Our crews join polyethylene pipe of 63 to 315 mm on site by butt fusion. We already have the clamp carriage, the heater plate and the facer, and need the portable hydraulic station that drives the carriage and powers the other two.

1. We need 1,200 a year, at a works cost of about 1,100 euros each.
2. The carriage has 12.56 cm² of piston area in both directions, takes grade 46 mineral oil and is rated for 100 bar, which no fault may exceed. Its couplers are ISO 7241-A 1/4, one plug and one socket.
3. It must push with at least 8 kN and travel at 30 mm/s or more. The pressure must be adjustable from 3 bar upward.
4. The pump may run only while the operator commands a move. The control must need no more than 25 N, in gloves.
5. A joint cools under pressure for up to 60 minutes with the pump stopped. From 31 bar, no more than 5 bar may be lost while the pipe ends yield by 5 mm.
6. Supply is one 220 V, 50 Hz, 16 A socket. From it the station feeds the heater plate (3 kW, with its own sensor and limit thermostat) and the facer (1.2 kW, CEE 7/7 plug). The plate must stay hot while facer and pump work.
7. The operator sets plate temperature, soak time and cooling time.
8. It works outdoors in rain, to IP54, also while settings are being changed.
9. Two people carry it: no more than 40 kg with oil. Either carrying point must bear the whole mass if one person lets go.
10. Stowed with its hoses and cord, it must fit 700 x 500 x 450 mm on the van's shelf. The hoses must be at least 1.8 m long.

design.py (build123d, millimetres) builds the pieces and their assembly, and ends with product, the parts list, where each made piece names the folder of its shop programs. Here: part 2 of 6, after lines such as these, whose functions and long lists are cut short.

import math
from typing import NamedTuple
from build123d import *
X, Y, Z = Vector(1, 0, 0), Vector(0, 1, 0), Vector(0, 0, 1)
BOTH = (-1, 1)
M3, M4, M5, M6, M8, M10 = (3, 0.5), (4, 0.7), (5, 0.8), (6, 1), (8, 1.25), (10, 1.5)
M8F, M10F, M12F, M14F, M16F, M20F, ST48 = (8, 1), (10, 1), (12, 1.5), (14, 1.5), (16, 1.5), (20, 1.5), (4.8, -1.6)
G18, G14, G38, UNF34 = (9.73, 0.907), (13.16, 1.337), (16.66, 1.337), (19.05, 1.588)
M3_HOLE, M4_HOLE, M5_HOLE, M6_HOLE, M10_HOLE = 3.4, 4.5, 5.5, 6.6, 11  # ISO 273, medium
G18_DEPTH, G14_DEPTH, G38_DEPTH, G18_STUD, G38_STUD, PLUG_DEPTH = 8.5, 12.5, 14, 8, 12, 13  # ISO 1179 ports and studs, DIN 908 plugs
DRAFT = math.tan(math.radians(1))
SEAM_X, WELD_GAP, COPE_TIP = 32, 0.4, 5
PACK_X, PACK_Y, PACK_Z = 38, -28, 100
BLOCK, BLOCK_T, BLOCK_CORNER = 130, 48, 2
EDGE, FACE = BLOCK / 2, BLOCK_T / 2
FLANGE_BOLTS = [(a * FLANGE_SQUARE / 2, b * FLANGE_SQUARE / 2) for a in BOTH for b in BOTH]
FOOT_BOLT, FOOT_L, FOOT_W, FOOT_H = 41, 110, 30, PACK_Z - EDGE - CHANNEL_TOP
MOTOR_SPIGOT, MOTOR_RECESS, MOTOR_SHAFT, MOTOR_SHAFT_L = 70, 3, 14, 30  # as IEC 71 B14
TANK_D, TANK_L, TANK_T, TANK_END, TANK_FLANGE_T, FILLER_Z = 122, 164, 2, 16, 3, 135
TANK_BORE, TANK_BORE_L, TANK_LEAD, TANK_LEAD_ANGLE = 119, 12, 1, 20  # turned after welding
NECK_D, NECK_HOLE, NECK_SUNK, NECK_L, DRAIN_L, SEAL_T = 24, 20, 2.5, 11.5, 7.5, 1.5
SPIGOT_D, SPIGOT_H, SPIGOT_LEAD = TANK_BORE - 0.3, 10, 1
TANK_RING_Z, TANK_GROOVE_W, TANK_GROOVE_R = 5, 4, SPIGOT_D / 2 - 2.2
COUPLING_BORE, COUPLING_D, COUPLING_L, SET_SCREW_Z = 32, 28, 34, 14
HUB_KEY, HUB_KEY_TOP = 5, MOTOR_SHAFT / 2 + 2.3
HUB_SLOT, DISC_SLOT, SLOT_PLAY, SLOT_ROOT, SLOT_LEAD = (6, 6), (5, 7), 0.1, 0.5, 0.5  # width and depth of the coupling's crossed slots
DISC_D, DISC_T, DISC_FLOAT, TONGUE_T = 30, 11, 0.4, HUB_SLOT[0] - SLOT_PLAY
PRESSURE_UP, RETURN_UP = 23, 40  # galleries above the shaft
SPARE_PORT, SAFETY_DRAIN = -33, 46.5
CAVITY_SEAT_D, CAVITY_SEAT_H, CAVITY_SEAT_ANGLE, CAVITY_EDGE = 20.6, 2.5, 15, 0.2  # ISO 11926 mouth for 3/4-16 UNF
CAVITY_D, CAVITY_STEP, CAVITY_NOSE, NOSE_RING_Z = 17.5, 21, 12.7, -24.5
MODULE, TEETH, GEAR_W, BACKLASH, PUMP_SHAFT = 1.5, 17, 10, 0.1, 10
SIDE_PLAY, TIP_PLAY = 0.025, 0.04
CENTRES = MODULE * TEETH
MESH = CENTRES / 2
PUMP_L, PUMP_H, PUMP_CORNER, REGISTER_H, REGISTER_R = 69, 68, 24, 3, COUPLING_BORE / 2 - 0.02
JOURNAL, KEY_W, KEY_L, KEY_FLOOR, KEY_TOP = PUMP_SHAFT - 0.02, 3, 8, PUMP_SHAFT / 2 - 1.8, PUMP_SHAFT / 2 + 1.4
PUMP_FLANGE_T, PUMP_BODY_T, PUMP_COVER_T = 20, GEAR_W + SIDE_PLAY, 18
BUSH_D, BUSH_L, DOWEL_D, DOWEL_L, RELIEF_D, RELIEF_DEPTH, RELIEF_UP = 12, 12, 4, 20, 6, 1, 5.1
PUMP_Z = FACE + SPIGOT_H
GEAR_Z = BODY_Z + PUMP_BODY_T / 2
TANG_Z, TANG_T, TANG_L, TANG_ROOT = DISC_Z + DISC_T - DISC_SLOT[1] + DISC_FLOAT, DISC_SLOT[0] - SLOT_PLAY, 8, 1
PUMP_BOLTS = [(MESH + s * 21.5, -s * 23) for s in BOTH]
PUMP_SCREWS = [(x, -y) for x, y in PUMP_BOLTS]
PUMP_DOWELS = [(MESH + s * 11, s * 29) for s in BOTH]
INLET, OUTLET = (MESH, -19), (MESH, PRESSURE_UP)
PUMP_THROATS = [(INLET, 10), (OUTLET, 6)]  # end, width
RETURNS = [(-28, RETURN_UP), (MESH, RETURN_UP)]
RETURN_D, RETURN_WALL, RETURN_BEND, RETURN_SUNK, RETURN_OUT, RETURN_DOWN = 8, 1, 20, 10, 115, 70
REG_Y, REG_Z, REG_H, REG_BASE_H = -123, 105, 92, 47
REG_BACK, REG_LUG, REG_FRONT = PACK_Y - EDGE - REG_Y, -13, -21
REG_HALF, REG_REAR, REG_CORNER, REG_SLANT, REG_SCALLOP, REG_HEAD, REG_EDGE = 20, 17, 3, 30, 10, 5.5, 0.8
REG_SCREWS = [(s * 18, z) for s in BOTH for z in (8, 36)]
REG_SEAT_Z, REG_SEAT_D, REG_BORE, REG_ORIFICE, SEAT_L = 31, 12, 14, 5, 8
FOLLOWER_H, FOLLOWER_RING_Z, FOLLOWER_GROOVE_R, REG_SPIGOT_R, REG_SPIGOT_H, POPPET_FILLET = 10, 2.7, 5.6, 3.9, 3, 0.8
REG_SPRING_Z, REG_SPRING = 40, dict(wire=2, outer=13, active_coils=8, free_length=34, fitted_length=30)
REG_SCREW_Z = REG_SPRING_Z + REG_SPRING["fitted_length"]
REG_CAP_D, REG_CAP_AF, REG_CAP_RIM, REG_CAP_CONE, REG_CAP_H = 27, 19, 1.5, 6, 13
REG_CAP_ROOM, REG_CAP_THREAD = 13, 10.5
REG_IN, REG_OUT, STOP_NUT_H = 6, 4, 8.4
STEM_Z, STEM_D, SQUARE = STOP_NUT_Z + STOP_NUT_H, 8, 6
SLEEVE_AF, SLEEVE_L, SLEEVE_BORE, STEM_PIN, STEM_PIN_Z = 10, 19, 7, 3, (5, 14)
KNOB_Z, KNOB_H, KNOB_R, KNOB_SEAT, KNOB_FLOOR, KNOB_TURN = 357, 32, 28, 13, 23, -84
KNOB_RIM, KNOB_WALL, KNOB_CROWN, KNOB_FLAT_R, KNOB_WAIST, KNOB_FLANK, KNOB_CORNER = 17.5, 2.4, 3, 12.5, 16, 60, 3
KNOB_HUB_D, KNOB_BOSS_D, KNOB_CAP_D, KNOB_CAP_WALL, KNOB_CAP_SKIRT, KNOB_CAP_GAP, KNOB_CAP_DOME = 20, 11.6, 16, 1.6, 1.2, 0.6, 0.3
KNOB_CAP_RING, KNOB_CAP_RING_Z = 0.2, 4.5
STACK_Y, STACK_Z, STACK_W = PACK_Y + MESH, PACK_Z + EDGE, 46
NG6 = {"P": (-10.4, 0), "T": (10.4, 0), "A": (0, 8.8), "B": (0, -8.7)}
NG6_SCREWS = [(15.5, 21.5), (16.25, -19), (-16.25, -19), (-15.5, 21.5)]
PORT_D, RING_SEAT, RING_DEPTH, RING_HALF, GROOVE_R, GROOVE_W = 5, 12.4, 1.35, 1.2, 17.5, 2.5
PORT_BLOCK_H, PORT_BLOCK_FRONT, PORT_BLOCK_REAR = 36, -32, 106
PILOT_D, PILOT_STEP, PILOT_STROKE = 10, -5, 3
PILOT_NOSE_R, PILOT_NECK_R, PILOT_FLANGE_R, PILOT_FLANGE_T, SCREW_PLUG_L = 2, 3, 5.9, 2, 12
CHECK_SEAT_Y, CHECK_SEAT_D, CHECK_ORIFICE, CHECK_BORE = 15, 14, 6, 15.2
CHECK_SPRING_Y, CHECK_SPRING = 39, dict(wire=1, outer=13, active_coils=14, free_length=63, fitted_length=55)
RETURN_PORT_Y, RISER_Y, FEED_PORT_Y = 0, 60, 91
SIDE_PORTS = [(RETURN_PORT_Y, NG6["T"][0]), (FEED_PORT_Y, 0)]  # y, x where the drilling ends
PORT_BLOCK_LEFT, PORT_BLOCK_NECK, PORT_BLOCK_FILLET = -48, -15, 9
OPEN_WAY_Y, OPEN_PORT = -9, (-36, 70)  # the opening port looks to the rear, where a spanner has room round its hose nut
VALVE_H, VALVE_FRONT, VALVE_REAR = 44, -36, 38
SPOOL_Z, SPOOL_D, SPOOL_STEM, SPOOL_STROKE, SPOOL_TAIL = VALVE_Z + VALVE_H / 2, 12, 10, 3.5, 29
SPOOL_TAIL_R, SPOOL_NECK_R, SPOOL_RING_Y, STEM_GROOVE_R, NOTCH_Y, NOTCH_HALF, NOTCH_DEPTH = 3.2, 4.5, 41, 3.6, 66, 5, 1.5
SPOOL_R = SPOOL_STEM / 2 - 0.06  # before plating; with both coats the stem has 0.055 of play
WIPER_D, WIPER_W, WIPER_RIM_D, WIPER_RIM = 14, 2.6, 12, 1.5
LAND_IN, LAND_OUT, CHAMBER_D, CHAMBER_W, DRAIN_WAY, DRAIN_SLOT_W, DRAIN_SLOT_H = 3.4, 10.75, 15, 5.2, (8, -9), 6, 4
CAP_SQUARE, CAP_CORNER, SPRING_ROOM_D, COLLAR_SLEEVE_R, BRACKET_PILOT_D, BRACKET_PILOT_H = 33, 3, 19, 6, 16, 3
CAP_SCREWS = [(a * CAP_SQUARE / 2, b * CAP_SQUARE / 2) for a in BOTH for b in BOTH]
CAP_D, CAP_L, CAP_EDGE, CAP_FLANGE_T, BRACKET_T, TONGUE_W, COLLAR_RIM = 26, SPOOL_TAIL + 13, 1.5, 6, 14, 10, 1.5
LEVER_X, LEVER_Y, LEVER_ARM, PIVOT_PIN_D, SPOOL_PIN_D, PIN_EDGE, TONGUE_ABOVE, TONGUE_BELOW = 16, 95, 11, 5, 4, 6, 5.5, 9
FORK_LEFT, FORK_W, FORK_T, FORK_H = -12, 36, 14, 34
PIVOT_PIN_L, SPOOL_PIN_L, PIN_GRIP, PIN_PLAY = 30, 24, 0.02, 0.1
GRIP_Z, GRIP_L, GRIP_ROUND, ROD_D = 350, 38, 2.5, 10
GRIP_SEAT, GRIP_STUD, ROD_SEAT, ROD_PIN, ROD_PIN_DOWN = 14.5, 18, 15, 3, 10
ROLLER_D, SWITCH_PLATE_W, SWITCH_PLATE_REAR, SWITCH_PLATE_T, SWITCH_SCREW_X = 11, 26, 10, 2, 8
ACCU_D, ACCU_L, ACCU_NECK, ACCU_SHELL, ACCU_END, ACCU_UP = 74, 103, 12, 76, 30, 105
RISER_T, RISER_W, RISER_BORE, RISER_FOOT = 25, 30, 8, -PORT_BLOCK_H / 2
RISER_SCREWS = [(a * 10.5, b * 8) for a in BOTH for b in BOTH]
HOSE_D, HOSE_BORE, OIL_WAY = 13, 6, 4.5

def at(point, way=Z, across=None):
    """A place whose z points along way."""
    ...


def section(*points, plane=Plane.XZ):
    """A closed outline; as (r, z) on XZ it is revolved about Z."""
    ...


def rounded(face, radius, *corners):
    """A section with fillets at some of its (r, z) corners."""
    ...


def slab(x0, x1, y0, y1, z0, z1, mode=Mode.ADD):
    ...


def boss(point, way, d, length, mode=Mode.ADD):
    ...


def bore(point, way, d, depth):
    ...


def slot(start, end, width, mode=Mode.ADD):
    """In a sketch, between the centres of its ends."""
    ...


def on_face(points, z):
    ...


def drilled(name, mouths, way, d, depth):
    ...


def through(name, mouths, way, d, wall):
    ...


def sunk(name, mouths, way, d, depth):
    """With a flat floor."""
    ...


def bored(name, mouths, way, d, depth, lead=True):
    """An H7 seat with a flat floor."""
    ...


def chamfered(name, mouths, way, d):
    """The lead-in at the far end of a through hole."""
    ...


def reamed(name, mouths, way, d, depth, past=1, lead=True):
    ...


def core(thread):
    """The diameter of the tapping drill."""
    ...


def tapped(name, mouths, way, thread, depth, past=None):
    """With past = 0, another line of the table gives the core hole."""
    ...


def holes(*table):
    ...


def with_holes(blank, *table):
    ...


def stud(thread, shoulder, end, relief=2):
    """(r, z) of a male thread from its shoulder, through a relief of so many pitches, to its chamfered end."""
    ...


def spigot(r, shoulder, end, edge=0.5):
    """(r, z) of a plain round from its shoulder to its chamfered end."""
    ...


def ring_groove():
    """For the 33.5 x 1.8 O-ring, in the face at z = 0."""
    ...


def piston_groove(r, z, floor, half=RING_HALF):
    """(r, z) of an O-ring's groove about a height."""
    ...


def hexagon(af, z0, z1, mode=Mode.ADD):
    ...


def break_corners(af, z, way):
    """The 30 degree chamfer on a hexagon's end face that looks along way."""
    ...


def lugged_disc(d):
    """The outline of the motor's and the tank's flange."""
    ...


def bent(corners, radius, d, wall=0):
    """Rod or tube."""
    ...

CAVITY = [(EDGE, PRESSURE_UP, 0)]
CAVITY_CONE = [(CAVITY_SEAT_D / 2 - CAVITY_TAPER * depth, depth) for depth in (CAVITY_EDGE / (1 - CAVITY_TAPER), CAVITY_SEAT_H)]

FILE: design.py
BLOCK_HOLES = [
    bored("motor recess", [Z * -FACE], Z, MOTOR_SPIGOT, MOTOR_RECESS),
    bored("coupling bore", [Z * (MOTOR_RECESS - FACE)], Z, COUPLING_BORE, FACE + PUMP_Z - MOTOR_RECESS + 0.5, lead=False),
    chamfered("coupling bore", [Z * PUMP_Z], -Z, COUPLING_BORE),
    drilled("weep hole of the shaft seal", [(0, -EDGE, -16.5)], Y, 5, EDGE - COUPLING_BORE / 2 + 0.5),
    *[tapped("flange screws", on_face(FLANGE_BOLTS, s * FACE), Z * -s, M6, 14) for s in BOTH],
    tapped("foot screws", [(s * FOOT_BOLT, -EDGE, 0) for s in BOTH], Y, M10, 19),
    tapped("pump bolts", on_face(PUMP_BOLTS, PUMP_Z), -Z, M6, 14),
    tapped("regulator bolts", [(-EDGE, REG_Z + y - PACK_Z, z) for z, y in REG_SCREWS], X, M5, 9),
    tapped("valve bolts", [(MESH + x, EDGE, z) for z, x in NG6_SCREWS], -Y, M5, 12),
    # pressure: from the pump to the regulator, the safety valve and port P
    drilled("pump outlet", [(*OUTLET, PUMP_Z)], -Z, 6, PUMP_Z - NG6["P"][0] + 3),
    *[drilled("pressure gallery", [(s * EDGE, PRESSURE_UP, 0)], X * -s, d, EDGE + 1) for s, d in ((-1, 7), (1, 8.5))],
    drilled("port P", [(MESH, EDGE, NG6["P"][0])], -Y, PORT_D, EDGE - PRESSURE_UP),
    # size 08 cartridge cavity, 3/4-16 UNF, and its way to the tank
    sunk("cavity", CAVITY, -X, CAVITY_D, CAVITY_STEP),
    bored("nose of the cavity", [Vector(CAVITY[0]) - X * CAVITY_STEP], -X, CAVITY_NOSE, 8),
    tapped("cavity", CAVITY, -X, UNF34, 15.5, 0),
    drilled("drain of the cavity", [(SAFETY_DRAIN, PRESSURE_UP, PUMP_Z)], -Z, 5, PUMP_Z),
    # returns from the regulator and port T
    drilled("return gallery", [(-EDGE, RETURN_UP, 0)], X, 7, EDGE + RETURNS[0][0] + 3),
    drilled("port T", [(MESH, EDGE, NG6["T"][0])], -Y, PORT_D, EDGE - RETURN_UP),
    *[drilled("return", [(x, y, PUMP_Z)], -Z, 6, PUMP_Z - end) for (x, y), end in zip(RETURNS, (0, NG6["T"][0] - 2))],
    sunk("seats of the return tubes", on_face(RETURNS, PUMP_Z), -Z, RETURN_D + 0.1, RETURN_SUNK),
    tapped("spare return port", [(SPARE_PORT, EDGE, 0)], -Y, M14F, PLUG_DEPTH, 2.5),
    drilled("way of the spare port", [(SPARE_PORT, EDGE, 0)], -Y, PORT_D, EDGE - RETURN_UP),
]


def make_centre_block():
    """Motor on -z, pump and tank on +z, regulator on -x, safety valve on +x, NG6 subplate on +y."""
    r, low, high = SPIGOT_D / 2, *(FACE + TANK_RING_Z + s * TANK_GROOVE_W / 2 for s in BOTH)
    with BuildPart() as part:
        Box(BLOCK, BLOCK, BLOCK_T)
        chamfer(part.edges().filter_by(Axis.Z), BLOCK_CORNER)
        revolve(section((0, FACE), (r, FACE), (r, low), (TANK_GROOVE_R, low), (TANK_GROOVE_R, high), (r, high), (r, PUMP_Z - SPIGOT_LEAD), (r - SPIGOT_LEAD, PUMP_Z), (0, PUMP_Z)), Axis.Z)
        holes(*BLOCK_HOLES)
        mouth = section((0, 0), (CAVITY_SEAT_D / 2 + CAVITY_EDGE, 0), *CAVITY_CONE, (0, sum(CAVITY_CONE[1])))  # it leads the O-ring in, and runs into the thread at 45 degrees
        revolve(at(CAVITY[0], -X) * mouth, Axis(CAVITY[0], X), mode=Mode.SUBTRACT)
    return part.part


FOOT_HOLES = through("foot screws", [(0, s * FOOT_BOLT, FOOT_H) for s in BOTH], -Z, M10_HOLE, FOOT_H)


def make_block_foot():
    with BuildPart() as part:
        slab(-FOOT_W / 2, FOOT_W / 2, -FOOT_L / 2, FOOT_L / 2, 0, FOOT_H)
        holes(FOOT_HOLES)
    return part.part


HUB_BORE = reamed("seat of the motor shaft", [Z * 0], Z, MOTOR_SHAFT, COUPLING_L + 1)
SET_SCREW_HOLE = tapped("set screw", [(-COUPLING_D / 2, 0, SET_SCREW_Z)], X, M4, (COUPLING_D - MOTOR_SHAFT) / 2 + 2)


def drive_slot(width, depth, top, turn=0):
    """Across an upper end face, along Y unless it is turned; its floor is rounded and its mouth chamfered."""
    half, floor = width / 2, top - depth
    side = [(half, floor), (half, top - SLOT_LEAD), (half + SLOT_LEAD + 1, top + 1)]
    profile = rounded(section(*side, *[(-x, z) for x, z in side[::-1]]), SLOT_ROOT, *[(s * half, floor) for s in BOTH])
    extrude(profile.rotate(Axis.Z, turn), DISC_D, both=True, mode=Mode.SUBTRACT)


def tang(thickness, tip, length, root, turn=0):
    """Two flats leave it on a lower end, along Y unless it is turned; its chamfers clear the slot's rounded floor."""
    half, shoulder = thickness / 2, tip + length
    flat = rounded(section((half - SLOT_LEAD, tip), (half, tip + SLOT_LEAD), (half, shoulder), (DISC_D, shoulder), (DISC_D, tip)), root, (half, shoulder))
    for side in (0, 180):
        extrude(flat.rotate(Axis.Z, turn + side), DISC_D, both=True, mode=Mode.SUBTRACT)


def make_coupling():
    """Keyed hub 14; its slot takes the disc's tongue."""
    with BuildPart() as part:
        boss((0, 0, 0), Z, COUPLING_D, COUPLING_L)
        chamfer(part.edges().filter_by(GeomType.CIRCLE), 0.5)
        holes(HUB_BORE, SET_SCREW_HOLE)
        slab(0, HUB_KEY_TOP, -HUB_KEY / 2, HUB_KEY / 2, 0, COUPLING_L, Mode.SUBTRACT)
        drive_slot(*HUB_SLOT, COUPLING_L)
    return part.part


def disc_blank():
    with BuildPart() as part:
        boss(Z * DISC_T, -Z, DISC_D, DISC_T + HUB_SLOT[1])
        chamfer(part.edges().filter_by(GeomType.CIRCLE), 0.8)
    return part.part


def make_coupling_disc():
    """The floating middle of an Oldham coupling, on MoS2 paste. It slides along Y in the hub and along X on the pump's tang, and so takes 0.5 of offset; the registers leave 0.11."""
    with BuildPart() as part:
        add(disc_blank())
        tang(TONGUE_T, -HUB_SLOT[1], HUB_SLOT[1], SLOT_ROOT)
        drive_slot(*DISC_SLOT, DISC_T, 90)
    return part.part


TANK_MOUTH = [(TANK_BORE / 2 + TANK_LEAD, WELD_GAP), (TANK_BORE / 2, WELD_GAP + TANK_LEAD / math.tan(math.radians(TANK_LEAD_ANGLE))), (TANK_BORE / 2, TANK_BORE_L)]


def make_tank_shell():
    """The mouth's lead-in starts wider than the O-ring stands on its spigot."""
    with BuildPart() as part:
        boss(Z * WELD_GAP, Z, TANK_D, TANK_L - WELD_GAP)
        fillet(part.edges().sort_by(Axis.Z)[-1], TANK_END)
        offset(amount=-TANK_T, openings=part.faces().sort_by(Axis.Z)[0])
        revolve(section((0, WELD_GAP), *TANK_MOUTH, (0, TANK_BORE_L)), Axis.Z, mode=Mode.SUBTRACT)
        bore((0, -TANK_D, FILLER_Z), Y, NECK_HOLE, 2 * TANK_D)
    return part.part


def make_tank_flange():
    with BuildPart() as part:
        extrude(lugged_disc(BLOCK), TANK_FLANGE_T)
        bore((0, 0, 0), Z, TANK_D + 0.3, TANK_FLANGE_T)
    return part.part


FILLER_THREAD, DRAIN_THREAD = (tapped("port", [(0, 0, length)], -Z, thread, length + NECK_SUNK + 3.5) for thread, length in ((M16F, NECK_L), (M14F, DRAIN_L)))


def tank_boss(length):
    """z = 0 is the shoulder that stands on the shell; the spigot finds the hole."""
    with BuildPart() as part:
        boss((0, 0, 0), Z, NECK_D, length)
        boss((0, 0, 0), -Z, NECK_HOLE - 0.2, NECK_SUNK)
        chamfer([part.edges().sort_by(Axis.Z)[k] for k in (0, -1)], 0.5)
    return part.part


def make_filler_neck():
    return with_holes(tank_boss(NECK_L), FILLER_THREAD)


def make_drain_boss():
    return with_holes(tank_boss(DRAIN_L), DRAIN_THREAD)


def make_dipstick_cap():
    with BuildPart() as part:
        revolve(section((0, -65), (2, -65), (2, -10), (8, -10), (8, 0), (11, 0), (11, 11), (8, 14), (0, 14)), Axis.Z)
        with Locations((0, 0, 9)), PolarLocations(12, 10, 18):
            Cylinder(2, 12, mode=Mode.SUBTRACT)
        bore((5, 0, -10), Z, 2, 17)  # breather
        bore((4, 0, 6), X, 1.5, 8)
    return part.part


def make_safety_valve():
    """Size 08 relief cartridge, 3/4-16 UNF: in at the nose, out at the side."""
    nose, cage = CAVITY_NOSE / 2 - 0.03, 6
    with BuildPart() as part:
        revolve(section((3.5, -28), (nose, -28), *piston_groove(nose, NOSE_RING_Z, 4.9), (nose, -CAVITY_STEP), (cage, -CAVITY_STEP), (cage, -13), (UNF34[0] / 2, -13), (UNF34[0] / 2, -3),
                        (8.25, -3), (8.25, 0), (6.7, 0), (6.7, 34), (5, 36), (0, 36), (0, -18), (3.5, -18)), Axis.Z)
        hexagon(22.2, 0, 8)
        hexagon(17, 20, 26)
        bore((-cage, 0, -15.2), X, 3, 2 * cage)
    return part.part


# ---------------------------------------------------------------- gear pump

SHAFTS = [(0, 0), (CENTRES, 0)]
RELIEFS = [(MESH, s * RELIEF_UP) for s in BOTH]  # they let out the oil that is trapped between two pairs of teeth
FLANGE_HOLES = [
    bored("seat of the shaft seal", [Z * -REGISTER_H], Z, 22, 7),
    sunk("leak oil room", [Z * -REGISTER_H], Z, 18, REGISTER_H + PUMP_FLANGE_T - BUSH_L),
    bored("bush seats", on_face(SHAFTS, -REGISTER_H), Z, BUSH_D, REGISTER_H + PUMP_FLANGE_T + 0.5, lead=False),
    chamfered("bush seats", on_face(SHAFTS, PUMP_FLANGE_T), -Z, BUSH_D),
    sunk("O-ring seat", [(*OUTLET, 0)], Z, RING_SEAT, RING_DEPTH),
    through("outlet", [(*OUTLET, 0)], Z, 6, PUMP_FLANGE_T),
    through("pump bolts", on_face(PUMP_BOLTS, 0), Z, M6_HOLE, PUMP_FLANGE_T),
    tapped("pump screws", on_face(PUMP_SCREWS, PUMP_FLANGE_T), -Z, M6, 13.5),
    reamed("dowels", on_face(PUMP_DOWELS, PUMP_FLANGE_T), -Z, DOWEL_D, 6, lead=False),
    sunk("reliefs", on_face(RELIEFS, PUMP_FLANGE_T), -Z, RELIEF_D, RELIEF_DEPTH),
]
LEAK_HOLE = drilled("leak oil to the tank", [(0, -PUMP_H / 2, 6)], Y, 3, PUMP_H / 2 - 8)
BODY_HOLES = [
    bored("gear pockets", on_face(SHAFTS, PUMP_BODY_T), -Z, CENTRES + 2 * (MODULE + TIP_PLAY), PUMP_BODY_T + 0.5, lead=False),
    through("bolts and screws", on_face(PUMP_BOLTS + PUMP_SCREWS, PUMP_BODY_T), -Z, M6_HOLE, PUMP_BODY_T),
    reamed("dowels", on_face(PUMP_DOWELS, PUMP_BODY_T), -Z, DOWEL_D, PUMP_BODY_T + 0.5, lead=False),
]
COVER_HOLES = [
    bored("bush seats", on_face(SHAFTS, 0), Z, BUSH_D, BUSH_L + 1),
    through("leak oil to the tank", on_face(SHAFTS, 0), Z, 3, PUMP_COVER_T),
    through("bolts and screws", on_face(PUMP_BOLTS + PUMP_SCREWS, 0), Z, M6_HOLE, PUMP_COVER_T),
    reamed("dowels", on_face(PUMP_DOWELS, 0), Z, DOWEL_D, PUMP_COVER_T + 0.5, lead=False),
    sunk("reliefs", on_face(RELIEFS, 0), Z, RELIEF_D, RELIEF_DEPTH),
    tapped("G1/4 port", [(*INLET, PUMP_COVER_T)], -Z, G14, G14_DEPTH, 6),
]


def pump_seal_line():
    """Round both gear pockets and both throats."""
    wide, narrow = 17.3, 6.5
    angle = math.degrees(math.atan2(PRESSURE_UP, MESH) + math.acos((wide - narrow) / math.hypot(*OUTLET)))
    with BuildLine() as line:
        pocket, throat = CenterArc((0, 0), wide, angle, 180 - angle), CenterArc(OUTLET, narrow, 90, angle - 90)
        Line(pocket @ 0, throat @ 1)
        mirror(about=Plane.XZ)
        mirror(about=Plane.YZ.offset(MESH))
    return line.wire()


def pump_plate(thickness, groove=None):
    """groove: the height of the face that holds the body seal."""
    outer, inner = (Face(pump_seal_line().offset_2d(s * GROOVE_W / 2)) for s in (1, -1))
    with BuildPart() as part:
        with BuildSketch(), Locations((MESH, 0)):
            RectangleRounded(PUMP_L, PUMP_H, PUMP_CORNER)
        extrude(amount=thickness)
        if groove is not None:
            extrude(Pos(0, 0, groove) * (outer - inner), RING_DEPTH, both=True, mode=Mode.SUBTRACT)
    return part.part


def make_pump_flange():
    with BuildPart() as part:
        add(pump_plate(PUMP_FLANGE_T, PUMP_FLANGE_T))
        revolve(section((0, 0), (REGISTER_R, 0), (REGISTER_R, 0.5 - REGISTER_H), (REGISTER_R - 0.5, -REGISTER_H), (0, -REGISTER_H)), Axis.Z)
        ring_groove()
        holes(*FLANGE_HOLES, LEAK_HOLE)
    return part.part


def make_pump_body():
    with BuildPart() as part:
        add(pump_plate(PUMP_BODY_T))
        with BuildSketch():
            for (x, y), width in PUMP_THROATS:
                slot((x, 0), (x, y), width)
        extrude(amount=PUMP_BODY_T, mode=Mode.SUBTRACT)
        holes(*BODY_HOLES)
    return part.part


def make_pump_cover():
    return with_holes(pump_plate(PUMP_COVER_T, 0), *COVER_HOLES)


def make_body_seal():
    """An O-ring, as it lies in its groove."""
    line = pump_seal_line()
    with BuildPart() as part:
        with BuildSketch(Plane(line @ 0, z_dir=line % 0)):
            Circle(0.9)
        sweep(path=line)
    return part.part


def make_pump_gear():
    """Involute, 20 degrees, with a tooth and the 3 mm keyway on +x."""
    base, tip, root = MESH * math.cos(math.radians(20)), MESH + MODULE, MESH - 1.25 * MODULE

    def involute(r):
        return math.sqrt(max((r / base) ** 2 - 1, 0)) - math.acos(min(base / r, 1))

    def flank(r, tooth, side):
        angle = 2 * math.pi * tooth / TEETH + side * ((math.pi * MODULE - BACKLASH) / (4 * MESH) + involute(MESH) - involute(r))
        return r * math.cos(angle), r * math.sin(angle)

    radii = [base + (tip - base) * (k / 5) ** 1.5 for k in range(6)]
    with BuildPart() as part:
        with BuildSketch():
            with BuildLine():
                for k in range(TEETH):
                    for side in BOTH:
                        Line(flank(root, k, side), flank(base, k, side))
                        Spline(*[flank(r, k, side) for r in radii])
                    RadiusArc(flank(tip, k, -1), flank(tip, k, 1), -tip)
                    RadiusArc(flank(root, k, 1), flank(root, k + 1, -1), -root)
            make_face()
            Circle(PUMP_SHAFT / 2, mode=Mode.SUBTRACT)
        extrude(amount=GEAR_W / 2, both=True)
        slab(0, KEY_TOP, -KEY_W / 2, KEY_W / 2, -GEAR_W, GEAR_W, Mode.SUBTRACT)
    return part.part


SHAFT_END = GEAR_W / 2 + BUSH_L + 0.5
IDLER_DRAIN = through("drain of the inner bearing", [Z * SHAFT_END], -Z, 3.5, 2 * SHAFT_END + 1)


def gear_shaft(start):
    """z = 0 is the middle of the gear."""
    with BuildPart() as part:
        boss((0, 0, start), Z, JOURNAL, SHAFT_END - start)
        chamfer(part.edges().filter_by(GeomType.CIRCLE), 0.8)
        with BuildSketch(Plane.YZ.offset(KEY_FLOOR)):
            SlotOverall(KEY_L, KEY_W, rotation=90)
        extrude(amount=KEY_W, mode=Mode.SUBTRACT)
    return part.part


def make_drive_shaft():
    """Its tang bears the motor's 5.1 N m at 95 MPa of shear."""
    with BuildPart() as part:
        add(gear_shaft(TANG_Z - GEAR_Z))
        tang(TANG_T, TANG_Z - GEAR_Z, TANG_L, TANG_ROOT, turn=90)
    return part.part


def make_idler_shaft():
    return with_holes(gear_shaft(-SHAFT_END), IDLER_DRAIN)


def make_gear_key():
    with BuildPart() as part:
        with BuildSketch(Plane.YZ):
            SlotOverall(KEY_L, KEY_W, rotation=90)
        extrude(amount=KEY_W)
    return part.part


def make_shaft_seal():
    with BuildPart() as part:
        revolve(section((10.6, 0), (11.1, 0.7), (11.1, 6.3), (10.6, 7), (9.4, 7), (9.4, 2), (7.1, 2), (7.5, 6), (6.6, 6.6), (4.99, 5), (6.4, 2), (6.5, 0)), Axis.Z)
    return part.part


RETURN_CORNERS = [(0, 0, -RETURN_SUNK), (0, 0, RETURN_OUT), (0, -RETURN_DOWN, RETURN_OUT)]


def make_return_tube():
    return bent(RETURN_CORNERS, RETURN_BEND, RETURN_D, RETURN_WALL)


def make_suction_strainer():
    with BuildPart() as part:
        add(bent([(0, 0, 0), (0, 0, 26), (0, -19, 26)], 12, 13, 2))
        revolve(section((4.5, -10), (G14[0] / 2, -10), (G14[0] / 2, 0), (9, 0), (9, 4), (4.5, 4)), Axis.Z)
        boss((0, -18, 26), -Y, 36, 12)
        bore((0, -19.5, 26), -Y, 33, 9.5)
        bore((0, -17, 26), -Y, 9, 4)
        with BuildSketch(Plane((0, -28, 26), X, -Y)):
            with GridLocations(4.5, 4.5, 5, 5):
                Rectangle(3.5, 3.5)
        extrude(amount=3, mode=Mode.SUBTRACT)
    return part.part


# ---------------------------------------------------------------- regulator

REG_PORTS = [(0, REG_BACK, PACK_Z + height - REG_Z) for height in (PRESSURE_UP, RETURN_UP)]
REG_SCALLOPS = [((x, z), (x, -REG_SCALLOP) if z < REG_BASE_H / 2 else (math.copysign(FACE + REG_SCALLOP, x), z)) for x, z in REG_SCREWS]  # from each bolt outward
REG_HOLES = [
    through("bolts", [(x, REG_BACK, z) for x, z in REG_SCREWS], -Y, M5_HOLE, REG_BACK - REG_LUG),
    sunk("bolt heads", [(x, REG_LUG, z) for x, z in REG_SCREWS], Y, 9, REG_HEAD),
    sunk("O-ring seats", REG_PORTS, -Y, RING_SEAT, RING_DEPTH),
    drilled("inlet and outlet", REG_PORTS, -Y, 6, REG_BACK),
    sunk("room of the cap", [Z * REG_H], -Z, core(M20F), REG_CAP_ROOM),
    tapped("cap thread", [Z * REG_H], -Z, M20F, REG_CAP_THREAD, 0),
    bored("spring room", [Z * (REG_H - REG_CAP_ROOM)], -Z, REG_BORE, REG_H - REG_CAP_ROOM - REG_SEAT_Z),
    bored("bore of the seat", [Z * REG_SEAT_Z], -Z, REG_SEAT_D, SEAT_L, lead=False),
    drilled("inlet", [Z * (REG_SEAT_Z - SEAT_L)], -Z, 8, REG_SEAT_Z - SEAT_L - REG_PORTS[0][2] + 3.5),
]


def make_regulator_body():
    """The stem's axis is Z; the face toward the block is +y."""
    field = REG_HALF - (REG_LUG - REG_FRONT) * math.tan(math.radians(REG_SLANT))
    with BuildPart() as part:
        slab(-FACE, FACE, REG_LUG, REG_BACK, 0, REG_BASE_H)
        fillet(part.edges().filter_by(Axis.Y), REG_CORNER)
        extrude(section((-field, REG_FRONT), (field, REG_FRONT), (REG_HALF, REG_LUG), (REG_HALF, REG_REAR), (-REG_HALF, REG_REAR), (-REG_HALF, REG_LUG), plane=Plane.XY), REG_H, Z)
        chamfer(part.edges().group_by(Axis.Z)[-1], REG_EDGE)
        with BuildSketch(Plane.XZ.offset(-REG_LUG)):
            for bolt, end in REG_SCALLOPS:
                slot(bolt, end, REG_SCALLOP)
        extrude(amount=REG_LUG - REG_FRONT, mode=Mode.SUBTRACT)
        holes(*REG_HOLES)
    return part.part


SEAT_GRIP = 0.04  # 0.025 at the least, in an H6 bore


def valve_seat(d, hole):
    """Pressed in; the poppet meets the sharp edge on top."""
    r = (d + SEAT_GRIP) / 2
    with BuildPart() as part:
        revolve(section((hole / 2, 0), (r - 0.3, 0), (r, 0.8), (r, SEAT_L), (hole / 2, SEAT_L)), Axis.Z)
    return part.part


def make_regulator_seat():
    return valve_seat(REG_SEAT_D, REG_ORIFICE)


REG_CONE = [(REG_ORIFICE / 2 + z, z) for z in (-1.5, 1)]
REG_GUIDE = [(REG_BORE / 2 - 0.05, z) for z in (5, REG_SPRING_Z - REG_SEAT_Z)]
REG_FLAT, REG_TAIL = 6.2, REG_GUIDE[1][1] + 5
REG_ROOTS = [(REG_CONE[1][0], REG_GUIDE[0][1]), (REG_SPIGOT_R, REG_GUIDE[1][1])]
REG_POPPET = [(0, REG_CONE[0][1]), *REG_CONE, REG_ROOTS[0], *REG_GUIDE, *spigot(*REG_ROOTS[1], REG_TAIL)]


def make_regulator_poppet():
    """A 90 degree cone, which passes the pump's flow at a lift of 0.3 or less; z = 0 is the seat's edge."""
    (r, low), (_, top) = REG_GUIDE
    with BuildPart() as part:
        revolve(rounded(section(*REG_POPPET), POPPET_FILLET, *REG_ROOTS), Axis.Z)
        slab(REG_FLAT, r + 1, -r, r, low, top, Mode.SUBTRACT)  # the flat vents and damps the spring room
    return part.part


SCREW_TOP, CAP_END, KNOB_UP = STEM_Z - REG_SCREW_Z, REG_SCREW_Z + FOLLOWER_H + REG_OUT - REG_H, KNOB_Z - REG_Z - STEM_Z
STEM_SQUARE = (KNOB_UP + KNOB_SEAT, KNOB_UP + KNOB_FLOOR - 0.5)
CAP_THREAD = tapped("thread of the screw", [Z * CAP_END], Z, M10F, REG_CAP_H - CAP_END + 2.5)


def stem_pin_holes(d, *heights):
    return through("grooved pin", [(-d / 2, 0, z) for z in heights], X, STEM_PIN, d)


def sleeve_spigot(shoulder, way):
    """(r, z) of the end that is pinned in the sleeve."""
    return spigot(SLEEVE_BORE / 2 - 0.02, shoulder, shoulder + way * (SLEEVE_L / 2 - 0.5))


SCREW_PIN_HOLE, STEM_PIN_HOLE = stem_pin_holes(SLEEVE_BORE, SCREW_TOP + STEM_PIN_Z[0]), stem_pin_holes(SLEEVE_BORE, STEM_PIN_Z[1])
SLEEVE_HOLE, SLEEVE_PIN_HOLES = reamed("bore", [Z * SLEEVE_L], -Z, SLEEVE_BORE, SLEEVE_L + 1), stem_pin_holes(SLEEVE_AF, *STEM_PIN_Z)


def make_regulator_screw():
    """Its foot is the spring follower, whose O-ring stays 2 inside the bore at the outer stop."""
    r = REG_BORE / 2 - 0.04
    with BuildPart() as part:
        revolve(section(*spigot(REG_SPIGOT_R, 0, -REG_SPIGOT_H)[::-1], (r, 0), *piston_groove(r, FOLLOWER_RING_Z, FOLLOWER_GROOVE_R), (r, FOLLOWER_H),
                        *stud(M10F, FOLLOWER_H, SCREW_TOP)[:-1], *sleeve_spigot(SCREW_TOP, 1)), Axis.Z)
        holes(SCREW_PIN_HOLE)
    return part.part


def make_regulator_cap():
    with BuildPart() as part:
        hexagon(REG_CAP_AF, REG_CAP_CONE, REG_CAP_H)
        break_corners(REG_CAP_AF, REG_CAP_H, 1)
        revolve(section(*stud(M20F, 0, CAP_END, 1.5)[::-1], (REG_CAP_D / 2, 0), (REG_CAP_D / 2, REG_CAP_RIM), (REG_CAP_AF / math.sqrt(3), REG_CAP_CONE), (0, REG_CAP_CONE)), Axis.Z)
        holes(CAP_THREAD)
    return part.part


def make_stem_sleeve():
    """Joins the stem to the valve's screw, and locks the stop nut."""
    with BuildPart() as part:
        hexagon(SLEEVE_AF, 0, SLEEVE_L)
        break_corners(SLEEVE_AF, SLEEVE_L, 1)
        holes(SLEEVE_HOLE, SLEEVE_PIN_HOLES)
    return part.part


def square_flats(z0, z1):
    with Locations((0, 0, (z0 + z1) / 2)), PolarLocations(SQUARE / 2 + 2, 4):
        Box(4, 12, z1 - z0, mode=Mode.SUBTRACT)


def make_regulator_stem():
    r, shoulder = STEM_D / 2, STEM_SQUARE[1]
    with BuildPart() as part:
        revolve(section(*sleeve_spigot(SLEEVE_L, -1)[::-1], (r, SLEEVE_L), (r, shoulder), *stud(M5, shoulder, shoulder + 7.5)), Axis.Z)
        square_flats(*STEM_SQUARE)
        holes(STEM_PIN_HOLE)
    return part.part


def knob_outline(z, inset):
    with BuildSketch(Plane.XY.offset(z)) as lobes:
        Circle(KNOB_R - inset)
        with PolarLocations(KNOB_WAIST + KNOB_FLANK, 3, 60):
            Circle(KNOB_FLANK + inset, mode=Mode.SUBTRACT)
        fillet([v for v in lobes.vertices() if abs(v.Y) > 0.1], KNOB_CORNER - inset / 2)
    return lobes.sketch


def square_socket(z0, z1):
    """A drafted square hole that takes a stem's square."""
    with BuildPart() as part:
        for z, side in ((z0, SQUARE + 0.3), (z1, SQUARE + 0.05)):
            with BuildSketch(Plane.XY.offset(z)):
                RectangleRounded(side, side, KNOB_WALL / 4)
        loft()
    return part.part


def knob_body(inset, flat=KNOB_FLAT_R):
    """The crown is flat round the cap, and falls toward the lobes' tips."""
    top, tip = (KNOB_H - inset - KNOB_CROWN * (r - KNOB_FLAT_R) / (KNOB_R - KNOB_FLAT_R) for r in (flat, KNOB_R + 1))
    with BuildPart() as part:
        loft([knob_outline(z, inset + 2 * DRAFT * (z - KNOB_RIM)) for z in (KNOB_RIM, KNOB_H + 1)], ruled=True)
        revolve(section((0, 0), (KNOB_R + 1, 0), (KNOB_R + 1, tip), (flat, top), (0, top)), Axis.Z, mode=Mode.INTERSECT)
        fillet(part.faces().filter_by(GeomType.CONE).sort_by(Axis.Z)[-1].edges().filter_by(GeomType.BSPLINE), KNOB_WALL / (4 if inset else 2))
    return part.part


def make_regulator_knob():
    """A three-lobed shell, open below. The floor of its hub carries the boss with the square."""
    hub, neck, seat, under = KNOB_HUB_D / 2, KNOB_BOSS_D / 2, KNOB_CAP_D / 2, KNOB_FLOOR - KNOB_WALL
    roots, corner = [(seat - DRAFT * under, under), (neck + DRAFT * (under - KNOB_SEAT), under)], (seat - 0.1, KNOB_FLOOR)
    with BuildPart() as part:
        add(knob_body(0))
        add(knob_body(KNOB_WALL, seat), mode=Mode.SUBTRACT)
        revolve(section((0, 0), (hub, 0), (hub + DRAFT * KNOB_H, KNOB_H - 1), (0, KNOB_H - 1)), Axis.Z)
        fillet(part.edges().sort_by_distance((hub, 0, KNOB_H - KNOB_WALL)).filter_by(GeomType.CIRCLE)[0], 0.8)
        revolve(rounded(section((0, 0), (seat, 0), *roots, (neck, KNOB_SEAT), (0, KNOB_SEAT)), 0.8, *roots), Axis.Z, mode=Mode.SUBTRACT)
        revolve(rounded(section((0, KNOB_FLOOR), corner, (seat, KNOB_H), (0, KNOB_H)), KNOB_CAP_GAP, corner), Axis.Z, mode=Mode.SUBTRACT)
        add(square_socket(KNOB_SEAT, KNOB_FLOOR), mode=Mode.SUBTRACT)
    return part.part


def make_knob_cap():
    """A soft plug over the knob's nut, held by its ring."""
    r, h = KNOB_CAP_D / 2, KNOB_H - KNOB_FLOOR
    rim, under, over = ((r - DRAFT * (h - z), z) for z in (KNOB_CAP_GAP, KNOB_CAP_RING_Z - 1, KNOB_CAP_RING_Z + 0.5))
    corner = (r - KNOB_CAP_SKIRT - DRAFT * h, h + KNOB_CAP_DOME - KNOB_CAP_WALL)
    with BuildPart() as part:
        with BuildSketch(Plane.XZ):
            with BuildLine():
                Polyline((0, h + KNOB_CAP_DOME), (0, KNOB_CAP_GAP), rim, under, (r + KNOB_CAP_RING, KNOB_CAP_RING_Z), over, (r, h))
                TangentArc((0, h + KNOB_CAP_DOME), (r, h), tangent=(1, 0))
            make_face()
        revolve(axis=Axis.Z)
        revolve(rounded(section((0, 0), (r - KNOB_CAP_SKIRT, 0), corner, (0, corner[1])), KNOB_CAP_SKIRT / 2, corner), Axis.Z, mode=Mode.SUBTRACT)
    return part.part


# ---------------------------------------------------------------- port block with the holding valve

def on_check(y):
    return [(0, y, PORT_BLOCK_H / 2)]

PORT_BLOCK_HOLES = [
    through("valve bolts", on_face(NG6_SCREWS, 0), Z, M5_HOLE, PORT_BLOCK_H),
    through("P and T", on_face([NG6[port] for port in "PT"], 0), Z, PORT_D, PORT_BLOCK_H),
    sunk("O-ring seats", on_face([NG6[port] for port in "PT"], 0), Z, RING_SEAT, RING_DEPTH),
    drilled("A and B", on_face([NG6[port] for port in "AB"], PORT_BLOCK_H), -Z, PORT_D, PORT_BLOCK_H / 2),
    sunk("pilot room", on_check(PORT_BLOCK_FRONT), Y, core(M14F), PILOT_STEP - PORT_BLOCK_FRONT),
    tapped("plug thread", on_check(PORT_BLOCK_FRONT), Y, M14F, PLUG_DEPTH, 0),
    reamed("bore of the piston", on_check(CHECK_SEAT_Y), -Y, PILOT_D, CHECK_SEAT_Y - PILOT_STEP + 1, lead=False),
    chamfered("the piston's bore", on_check(PILOT_STEP), Y, PILOT_D),
    bored("guide of the poppet", on_check(PORT_BLOCK_REAR), -Y, CHECK_BORE, PORT_BLOCK_REAR - CHECK_SEAT_Y - SEAT_L, lead=False),
    bored("bore of the seat", on_check(CHECK_SEAT_Y + SEAT_L), -Y, CHECK_SEAT_D, SEAT_L, lead=False),
    tapped("G3/8 port", on_check(PORT_BLOCK_REAR), -Y, G38, G38_DEPTH, 0),
    tapped("G1/8 ports", [(STACK_W / 2, y, PORT_BLOCK_H / 2) for y, _ in SIDE_PORTS], -X, G18, G18_DEPTH, 1.5),
    *[drilled("oil way", [(STACK_W / 2, y, PORT_BLOCK_H / 2)], -X, OIL_WAY, STACK_W / 2 - end) for y, end in SIDE_PORTS + [(RISER_Y, 0)]],
    tapped("accumulator block", [(STACK_W / 2, RISER_Y + y, PORT_BLOCK_H / 2 + z) for y, z in RISER_SCREWS], -X, M5, 11.5),
    tapped("opening port", [(*OPEN_PORT, PORT_BLOCK_H / 2)], -Y, G18, G18_DEPTH, OPEN_PORT[1] - OPEN_WAY_Y - G18_DEPTH - 1),
    tapped("thread of the taper plug", [(PORT_BLOCK_LEFT, OPEN_WAY_Y, PORT_BLOCK_H / 2)], X, M8F, 9.5, 3),
    drilled("from B to the opening port", [(PORT_BLOCK_LEFT, OPEN_WAY_Y, PORT_BLOCK_H / 2)], X, PORT_D, -PORT_BLOCK_LEFT),
]


def make_port_block():
    right, step = STACK_W / 2, (PORT_BLOCK_NECK, OPEN_PORT[1])
    with BuildPart() as part:
        with BuildSketch() as plan:
            Polygon((PORT_BLOCK_LEFT, PORT_BLOCK_FRONT), (right, PORT_BLOCK_FRONT), (right, PORT_BLOCK_REAR), (PORT_BLOCK_NECK, PORT_BLOCK_REAR), step, (PORT_BLOCK_LEFT, step[1]), align=None)
            fillet(plan.vertices().sort_by_distance(step)[0], PORT_BLOCK_FILLET)
        extrude(amount=PORT_BLOCK_H)
        holes(*PORT_BLOCK_HOLES)
    return part.part


def make_check_seat():
    return valve_seat(CHECK_SEAT_D, CHECK_ORIFICE)


CHECK_BACK = CHECK_SPRING_Y - CHECK_SEAT_Y - SEAT_L
CHECK_CONE, CHECK_GUIDE = [(CHECK_ORIFICE / 2 + z, z) for z in (-1, 2)], [(CHECK_BORE / 2 - 0.05, z) for z in (9, CHECK_BACK)]
CHECK_SPIGOT_R, CHECK_TAIL = 4.9, CHECK_BACK + 3
CHECK_ROOTS = [(CHECK_CONE[1][0], CHECK_GUIDE[0][1]), (CHECK_SPIGOT_R, CHECK_BACK)]
CHECK_POPPET = [(0, CHECK_CONE[0][1]), *CHECK_CONE, CHECK_ROOTS[0], *CHECK_GUIDE, *spigot(*CHECK_ROOTS[1], CHECK_TAIL)]
CHECK_HOLLOW, CHECK_CROSS_HOLE = drilled("hollow back", [Z * CHECK_TAIL], -Z, 6, CHECK_BACK - 0.5), through("cross hole", [(-5, 0, 6)], X, 4, 10)


def make_check_poppet():
    """z = 0 is the seat's edge; oil passes through the cross hole and the hollow back."""
    with BuildPart() as part:
        revolve(rounded(section(*CHECK_POPPET), POPPET_FILLET, *CHECK_ROOTS), Axis.Z)
        holes(CHECK_HOLLOW, CHECK_CROSS_HOLE)
    return part.part


PILOT_FLANGE, PILOT_LAND = PILOT_STEP - PILOT_STROKE, [(PILOT_D / 2 - 0.01, z) for z in (-4.2, 3)]


def make_pilot_piston():
    """z = 0 lies under P. Its flange stops on the step, its nose lifts the poppet. It seals by its fit alone, so that the poppet's spring pushes it back."""
    (r, low), (_, high), nose = *PILOT_LAND, CHECK_SEAT_Y + SEAT_L - 2
    tail, back = PORT_BLOCK_FRONT + SCREW_PLUG_L - SEAL_T, PILOT_FLANGE - PILOT_FLANGE_T  # the tail rests on the screw plug
    flange = [(PILOT_NECK_R, back), (PILOT_FLANGE_R, back), (PILOT_FLANGE_R, PILOT_FLANGE), (PILOT_NECK_R, PILOT_FLANGE)]
    piston = [(PILOT_NECK_R, low), (r, low), (r, high), (r - 0.3, high + 0.5)]
    with BuildPart() as part:
        revolve(section((0, tail), (PILOT_NECK_R, tail), *flange, *piston, *spigot(PILOT_NOSE_R, high + 0.5, nose)), Axis.Z)
    return part.part


# ---------------------------------------------------------------- accumulator

ACCU_PORT, GAUGE_PORT = Vector(RISER_T / 2, -RISER_W / 2, ACCU_UP), Vector(RISER_T / 2, 0, RISER_FOOT)
RISER_HOLES = [
    through("screws", [(0, y, z) for y, z in RISER_SCREWS], X, M5_HOLE, RISER_T),
    sunk("O-ring seat", [X * 0], X, RING_SEAT, RING_DEPTH),
    drilled("inlet", [X * 0], X, OIL_WAY, RISER_T / 2),
    tapped("G3/8 port", [ACCU_PORT], Y, G38, G38_DEPTH, 4.5),
    tapped("G1/8 port", [GAUGE_PORT], Z, G18, G18_DEPTH, 1.5),
]
RISER_WAY = drilled("oil way", [GAUGE_PORT], Z, RISER_BORE, ACCU_UP - RISER_FOOT)


def make_accumulator_block():
    """Flanged to the port block behind the holding valve; the accumulator screws into its head, the gauge's adapter into its foot."""
    with BuildPart() as part:
        slab(0, RISER_T, -RISER_W / 2, RISER_W / 2, RISER_FOOT, ACCU_UP + RISER_W / 2)
        holes(*RISER_HOLES, RISER_WAY)
    return part.part


def make_accumulator():
    """Welded diaphragm accumulator with a G3/8 stud; z = 0 is the port's face."""
    with BuildPart() as part:
        boss(Z * ACCU_NECK, Z, ACCU_D, ACCU_SHELL)
        fillet(part.edges().filter_by(GeomType.CIRCLE), ACCU_END)
        boss(Z * (ACCU_NECK + ACCU_SHELL / 2 - 1.5), Z, ACCU_D + 1, 3)  # girth weld
        boss(Z * ACCU_L, -Z, 30, 20)  # cap of the gas valve
        hexagon(24, 0, ACCU_NECK + 3)
        boss(Z * 0, -Z, G38[0], G38_STUD)
        bore(Z * -G38_STUD, Z, 8, G38_STUD + ACCU_NECK)
    return part.part


# ---------------------------------------------------------------- direction valve below the panel

VALVE_ENDS = [(Vector(0, y, VALVE_H / 2), way) for y, way in ((VALVE_FRONT, Y), (VALVE_REAR, -Y))]
VALVE_HOLES = [
    through("valve bolts", on_face(NG6_SCREWS, 0), Z, M5_HOLE, VALVE_H),
    sunk("O-ring seats", on_face(NG6.values(), 0), Z, RING_SEAT, RING_DEPTH),
    *[drilled(" and ".join(ports), on_face([NG6[port] for port in ports], 0), Z, PORT_D, VALVE_H / 2 + past) for ports, past in (("P", 3), ("T", DRAIN_WAY[1] + 1), ("AB", 0))],
    tapped("plug thread", [(-STACK_W / 2, 0, VALVE_H / 2)], X, M8F, 9.5, 1.5),
    drilled("from P to the bore", [(-STACK_W / 2, 0, VALVE_H / 2)], X, OIL_WAY, STACK_W / 2),
    *[drilled("drain way", [end + (DRAIN_WAY[0], 0, DRAIN_WAY[1])], way, d, abs(end.Y) + 4) for (end, way), d in zip(VALVE_ENDS, (4.5, 5.5))],
    *[tapped("end screws", [end + (x, 0, z) for x, z in CAP_SCREWS], way, M4, 7.5) for end, way in VALVE_ENDS],
    chamfered("spool bore", [VALVE_ENDS[0][0]], Y, SPOOL_D),
    bored("seat of the bracket's pilot", [VALVE_ENDS[1][0]], -Y, BRACKET_PILOT_D, BRACKET_PILOT_H + 0.5),
]
SPOOL_BORE = reamed("spool bore", [VALVE_ENDS[1][0]], -Y, SPOOL_D, VALVE_REAR - VALVE_FRONT + 1, lead=False)
DRAIN_SLOT_DEPTHS = (DRAIN_SLOT_H, DRAIN_SLOT_H + BRACKET_PILOT_H)


def make_valve_body():
    """NG6 valve face. P, A and B open into chambers round the spool; both ends of the bore drain to T."""
    with BuildPart() as part:
        slab(-STACK_W / 2, STACK_W / 2, VALVE_FRONT, VALVE_REAR, 0, VALVE_H)
        chamfer(part.edges().group_by(Axis.Z)[-1], 1)
        holes(*VALVE_HOLES, SPOOL_BORE)
        for port in "PAB":
            bore((0, NG6[port][1] - CHAMBER_W / 2, VALVE_H / 2), Y, CHAMBER_D, CHAMBER_W)
        for (end, way), depth in zip(VALVE_ENDS, DRAIN_SLOT_DEPTHS):
            with BuildSketch(Plane(end, X, -Y)):
                slot((0, 0), DRAIN_WAY, DRAIN_SLOT_W)
            extrude(amount=depth, dir=way, mode=Mode.SUBTRACT)
    return part.part


SPOOL_START, LAND_R = VALVE_FRONT - SPOOL_TAIL, SPOOL_D / 2 - 0.01
SPOOL_THREAD, SPOOL_SLOT = tapped("thread of the tail", [Z * SPOOL_START], Z, M4, 9), (5.6, SPOOL_PIN_D + PIN_PLAY)


def make_spool():
    """Along Z, 0 at P. In the centre A and B drain past the lands' outer edges. P is shut by 2.7, more than the spool swings past the centre when the lever is let go.

    The stem is hard chromed. Its O-ring keeps the oil in, and the bracket's wiper keeps rain and grit out of the greased guide; their drag brakes that swing.
    """
    tail = [(0, SPOOL_START), (SPOOL_TAIL_R, SPOOL_START), (SPOOL_TAIL_R, VALVE_FRONT), (SPOOL_NECK_R, VALVE_FRONT)]
    front_land = [(SPOOL_NECK_R, -LAND_OUT), (LAND_R, -LAND_OUT), (LAND_R, -LAND_IN), (SPOOL_NECK_R, -LAND_IN)]
    rear_land = [(SPOOL_NECK_R, LAND_IN), (LAND_R, LAND_IN), (LAND_R, LAND_OUT), (SPOOL_R, LAND_OUT)]
    notch = [(SPOOL_R, NOTCH_Y - NOTCH_HALF), (SPOOL_R - NOTCH_DEPTH, NOTCH_Y)]
    stem = [*piston_groove(SPOOL_R, SPOOL_RING_Y, STEM_GROOVE_R), *notch, *spigot(SPOOL_R, NOTCH_Y + NOTCH_HALF, LEVER_Y + PIN_EDGE, 1)]
    with BuildPart() as part:
        revolve(section(*tail, *front_land, *rear_land, *stem), Axis.Z)
        holes(SPOOL_THREAD)
        with BuildSketch(Plane((0, 0, LEVER_Y), Y, X)):
            SlotOverall(*SPOOL_SLOT)
        extrude(amount=SPOOL_D, both=True, mode=Mode.SUBTRACT)
    return part.part


COLLAR_L = (SPOOL_TAIL - SPOOL_STROKE) / 2
COLLAR_BORE = reamed("bore", [Z * COLLAR_L], -Z, 6.5, COLLAR_L + 1)


def make_spring_collar():
    """The two collars meet at the end of the spool's stroke."""
    r = SPRING_ROOM_D / 2 - 0.5
    with BuildPart() as part:
        revolve(section((0, 0), (r, 0), (r, COLLAR_RIM), *spigot(COLLAR_SLEEVE_R, COLLAR_RIM, COLLAR_L)), Axis.Z)
        holes(COLLAR_BORE)
    return part.part


CAP_HOLES = [through("screws", on_face(CAP_SCREWS, 0), Z, M4_HOLE, CAP_FLANGE_T), sunk("spring room", [Z * 0], Z, SPRING_ROOM_D, SPOOL_TAIL), sunk("room of the spool's screw", [Z * 0], Z, 12, SPOOL_TAIL + 10)]
BRACKET_HOLES = [through("screws", on_face(CAP_SCREWS, 0), Z, M4_HOLE, BRACKET_T), reamed("guide of the stem", [Z * -BRACKET_PILOT_H], Z, SPOOL_STEM, BRACKET_PILOT_H + BRACKET_T + 0.5)]
BRACKET_PILOT_R = BRACKET_PILOT_D / 2 - 0.02  # before anodising
WIPER_Z = BRACKET_T - WIPER_RIM - WIPER_W
WIPER_SEAT = [(WIPER_D, WIPER_Z), (WIPER_RIM_D, BRACKET_T + 0.5 - WIPER_W)]  # diameter and start of the groove, and of the room for the lip
BRACKET_SIDE_HOLES = [reamed("pivot", [(-TONGUE_W / 2, LEVER_ARM, LEVER_Y - VALVE_REAR)], X, PIVOT_PIN_D + PIN_PLAY, TONGUE_W + 1, lead=False),
                      tapped("switch plate", [(s * SWITCH_SCREW_X, -VALVE_H / 2, BRACKET_T / 2) for s in BOTH], Y, M4, 7.5)]


def end_flange(thickness):
    """z = 0 lies on the valve body's end."""
    with BuildPart() as part:
        with BuildSketch():
            RectangleRounded(VALVE_H, VALVE_H, CAP_CORNER)
        extrude(amount=thickness)
        ring_groove()
    return part.part


def make_spring_cap():
    with BuildPart() as part:
        add(end_flange(CAP_FLANGE_T))
        boss((0, 0, 0), Z, CAP_D, CAP_L)
        chamfer(part.edges().sort_by(Axis.Z)[-1], CAP_EDGE)
        holes(*CAP_HOLES)
    return part.part


def make_lever_bracket():
    """Along Z like the spool, y downward. Its pilot centres the stem's guide on the valve's bore; its tongue carries the lever's pivot."""
    with BuildPart() as part:
        add(end_flange(BRACKET_T))
        revolve(section((0, 0), *spigot(BRACKET_PILOT_R, 0, -BRACKET_PILOT_H)), Axis.Z)
        slab(-TONGUE_W / 2, TONGUE_W / 2, LEVER_ARM - TONGUE_ABOVE, LEVER_ARM + TONGUE_BELOW, BRACKET_T, LEVER_Y - VALVE_REAR + PIN_EDGE)
        holes(*BRACKET_HOLES, *BRACKET_SIDE_HOLES)
        for d, start in WIPER_SEAT:
            bore(Z * start, Z, d, WIPER_W)
    return part.part


def make_stem_wiper():
    """Its foot snaps into the groove; its lip looks outward."""
    foot, rim, heel, lip, top = WIPER_D / 2 + 0.1, WIPER_RIM_D / 2, SPOOL_STEM / 2 + 0.3, SPOOL_STEM / 2 - 0.25, WIPER_W + WIPER_RIM
    with BuildPart() as part:
        revolve(section((heel, 0), (foot, 0), (foot, WIPER_W), (rim, WIPER_W), (rim, WIPER_W + 0.5), (heel, top), (lip, top), (heel, WIPER_W)), Axis.Z)
    return part.part


FORK_SLOT = (4 * LEVER_ARM, TONGUE_W + 0.2)
FORK_PINS = [(PIVOT_PIN_D, 0), (SPOOL_PIN_D, LEVER_ARM)]  # diameter, height
FORK_HOLES = [*[reamed("press seat of the pin", [(FORK_LEFT, 0, z)], X, d - PIN_GRIP, FORK_W + 0.5, lead=False) for d, z in FORK_PINS],
              *[reamed("guide of the pin", [(FORK_LEFT, 0, z)], X, d, -FORK_LEFT, lead=False) for d, z in FORK_PINS],
              reamed("lever rod", [(LEVER_X, 0, FORK_H)], -Z, ROD_D, ROD_SEAT + 1, 0.5, lead=False), through("rod pin", [(LEVER_X, -FORK_T / 2, FORK_H - ROD_PIN_DOWN)], Y, ROD_PIN, FORK_T)]
ROD_PIN_HOLE = through("rod pin", [(0, -ROD_D / 2, -ROD_PIN_DOWN)], Y, ROD_PIN, ROD_D)


def make_lever_fork():
    """The pivot is X. Two plain dowels pass the thin cheek and are pressed into the thick one, so that only their ground faces run in tongue and spool."""
    with BuildPart() as part:
        slab(FORK_LEFT, FORK_LEFT + FORK_W, -FORK_T / 2, FORK_T / 2, -FORK_T / 2, FORK_H)
        with BuildSketch(Plane.XZ):
            SlotOverall(*FORK_SLOT, rotation=90)
        extrude(amount=FORK_T, both=True, mode=Mode.SUBTRACT)
        holes(*FORK_HOLES)
    return part.part
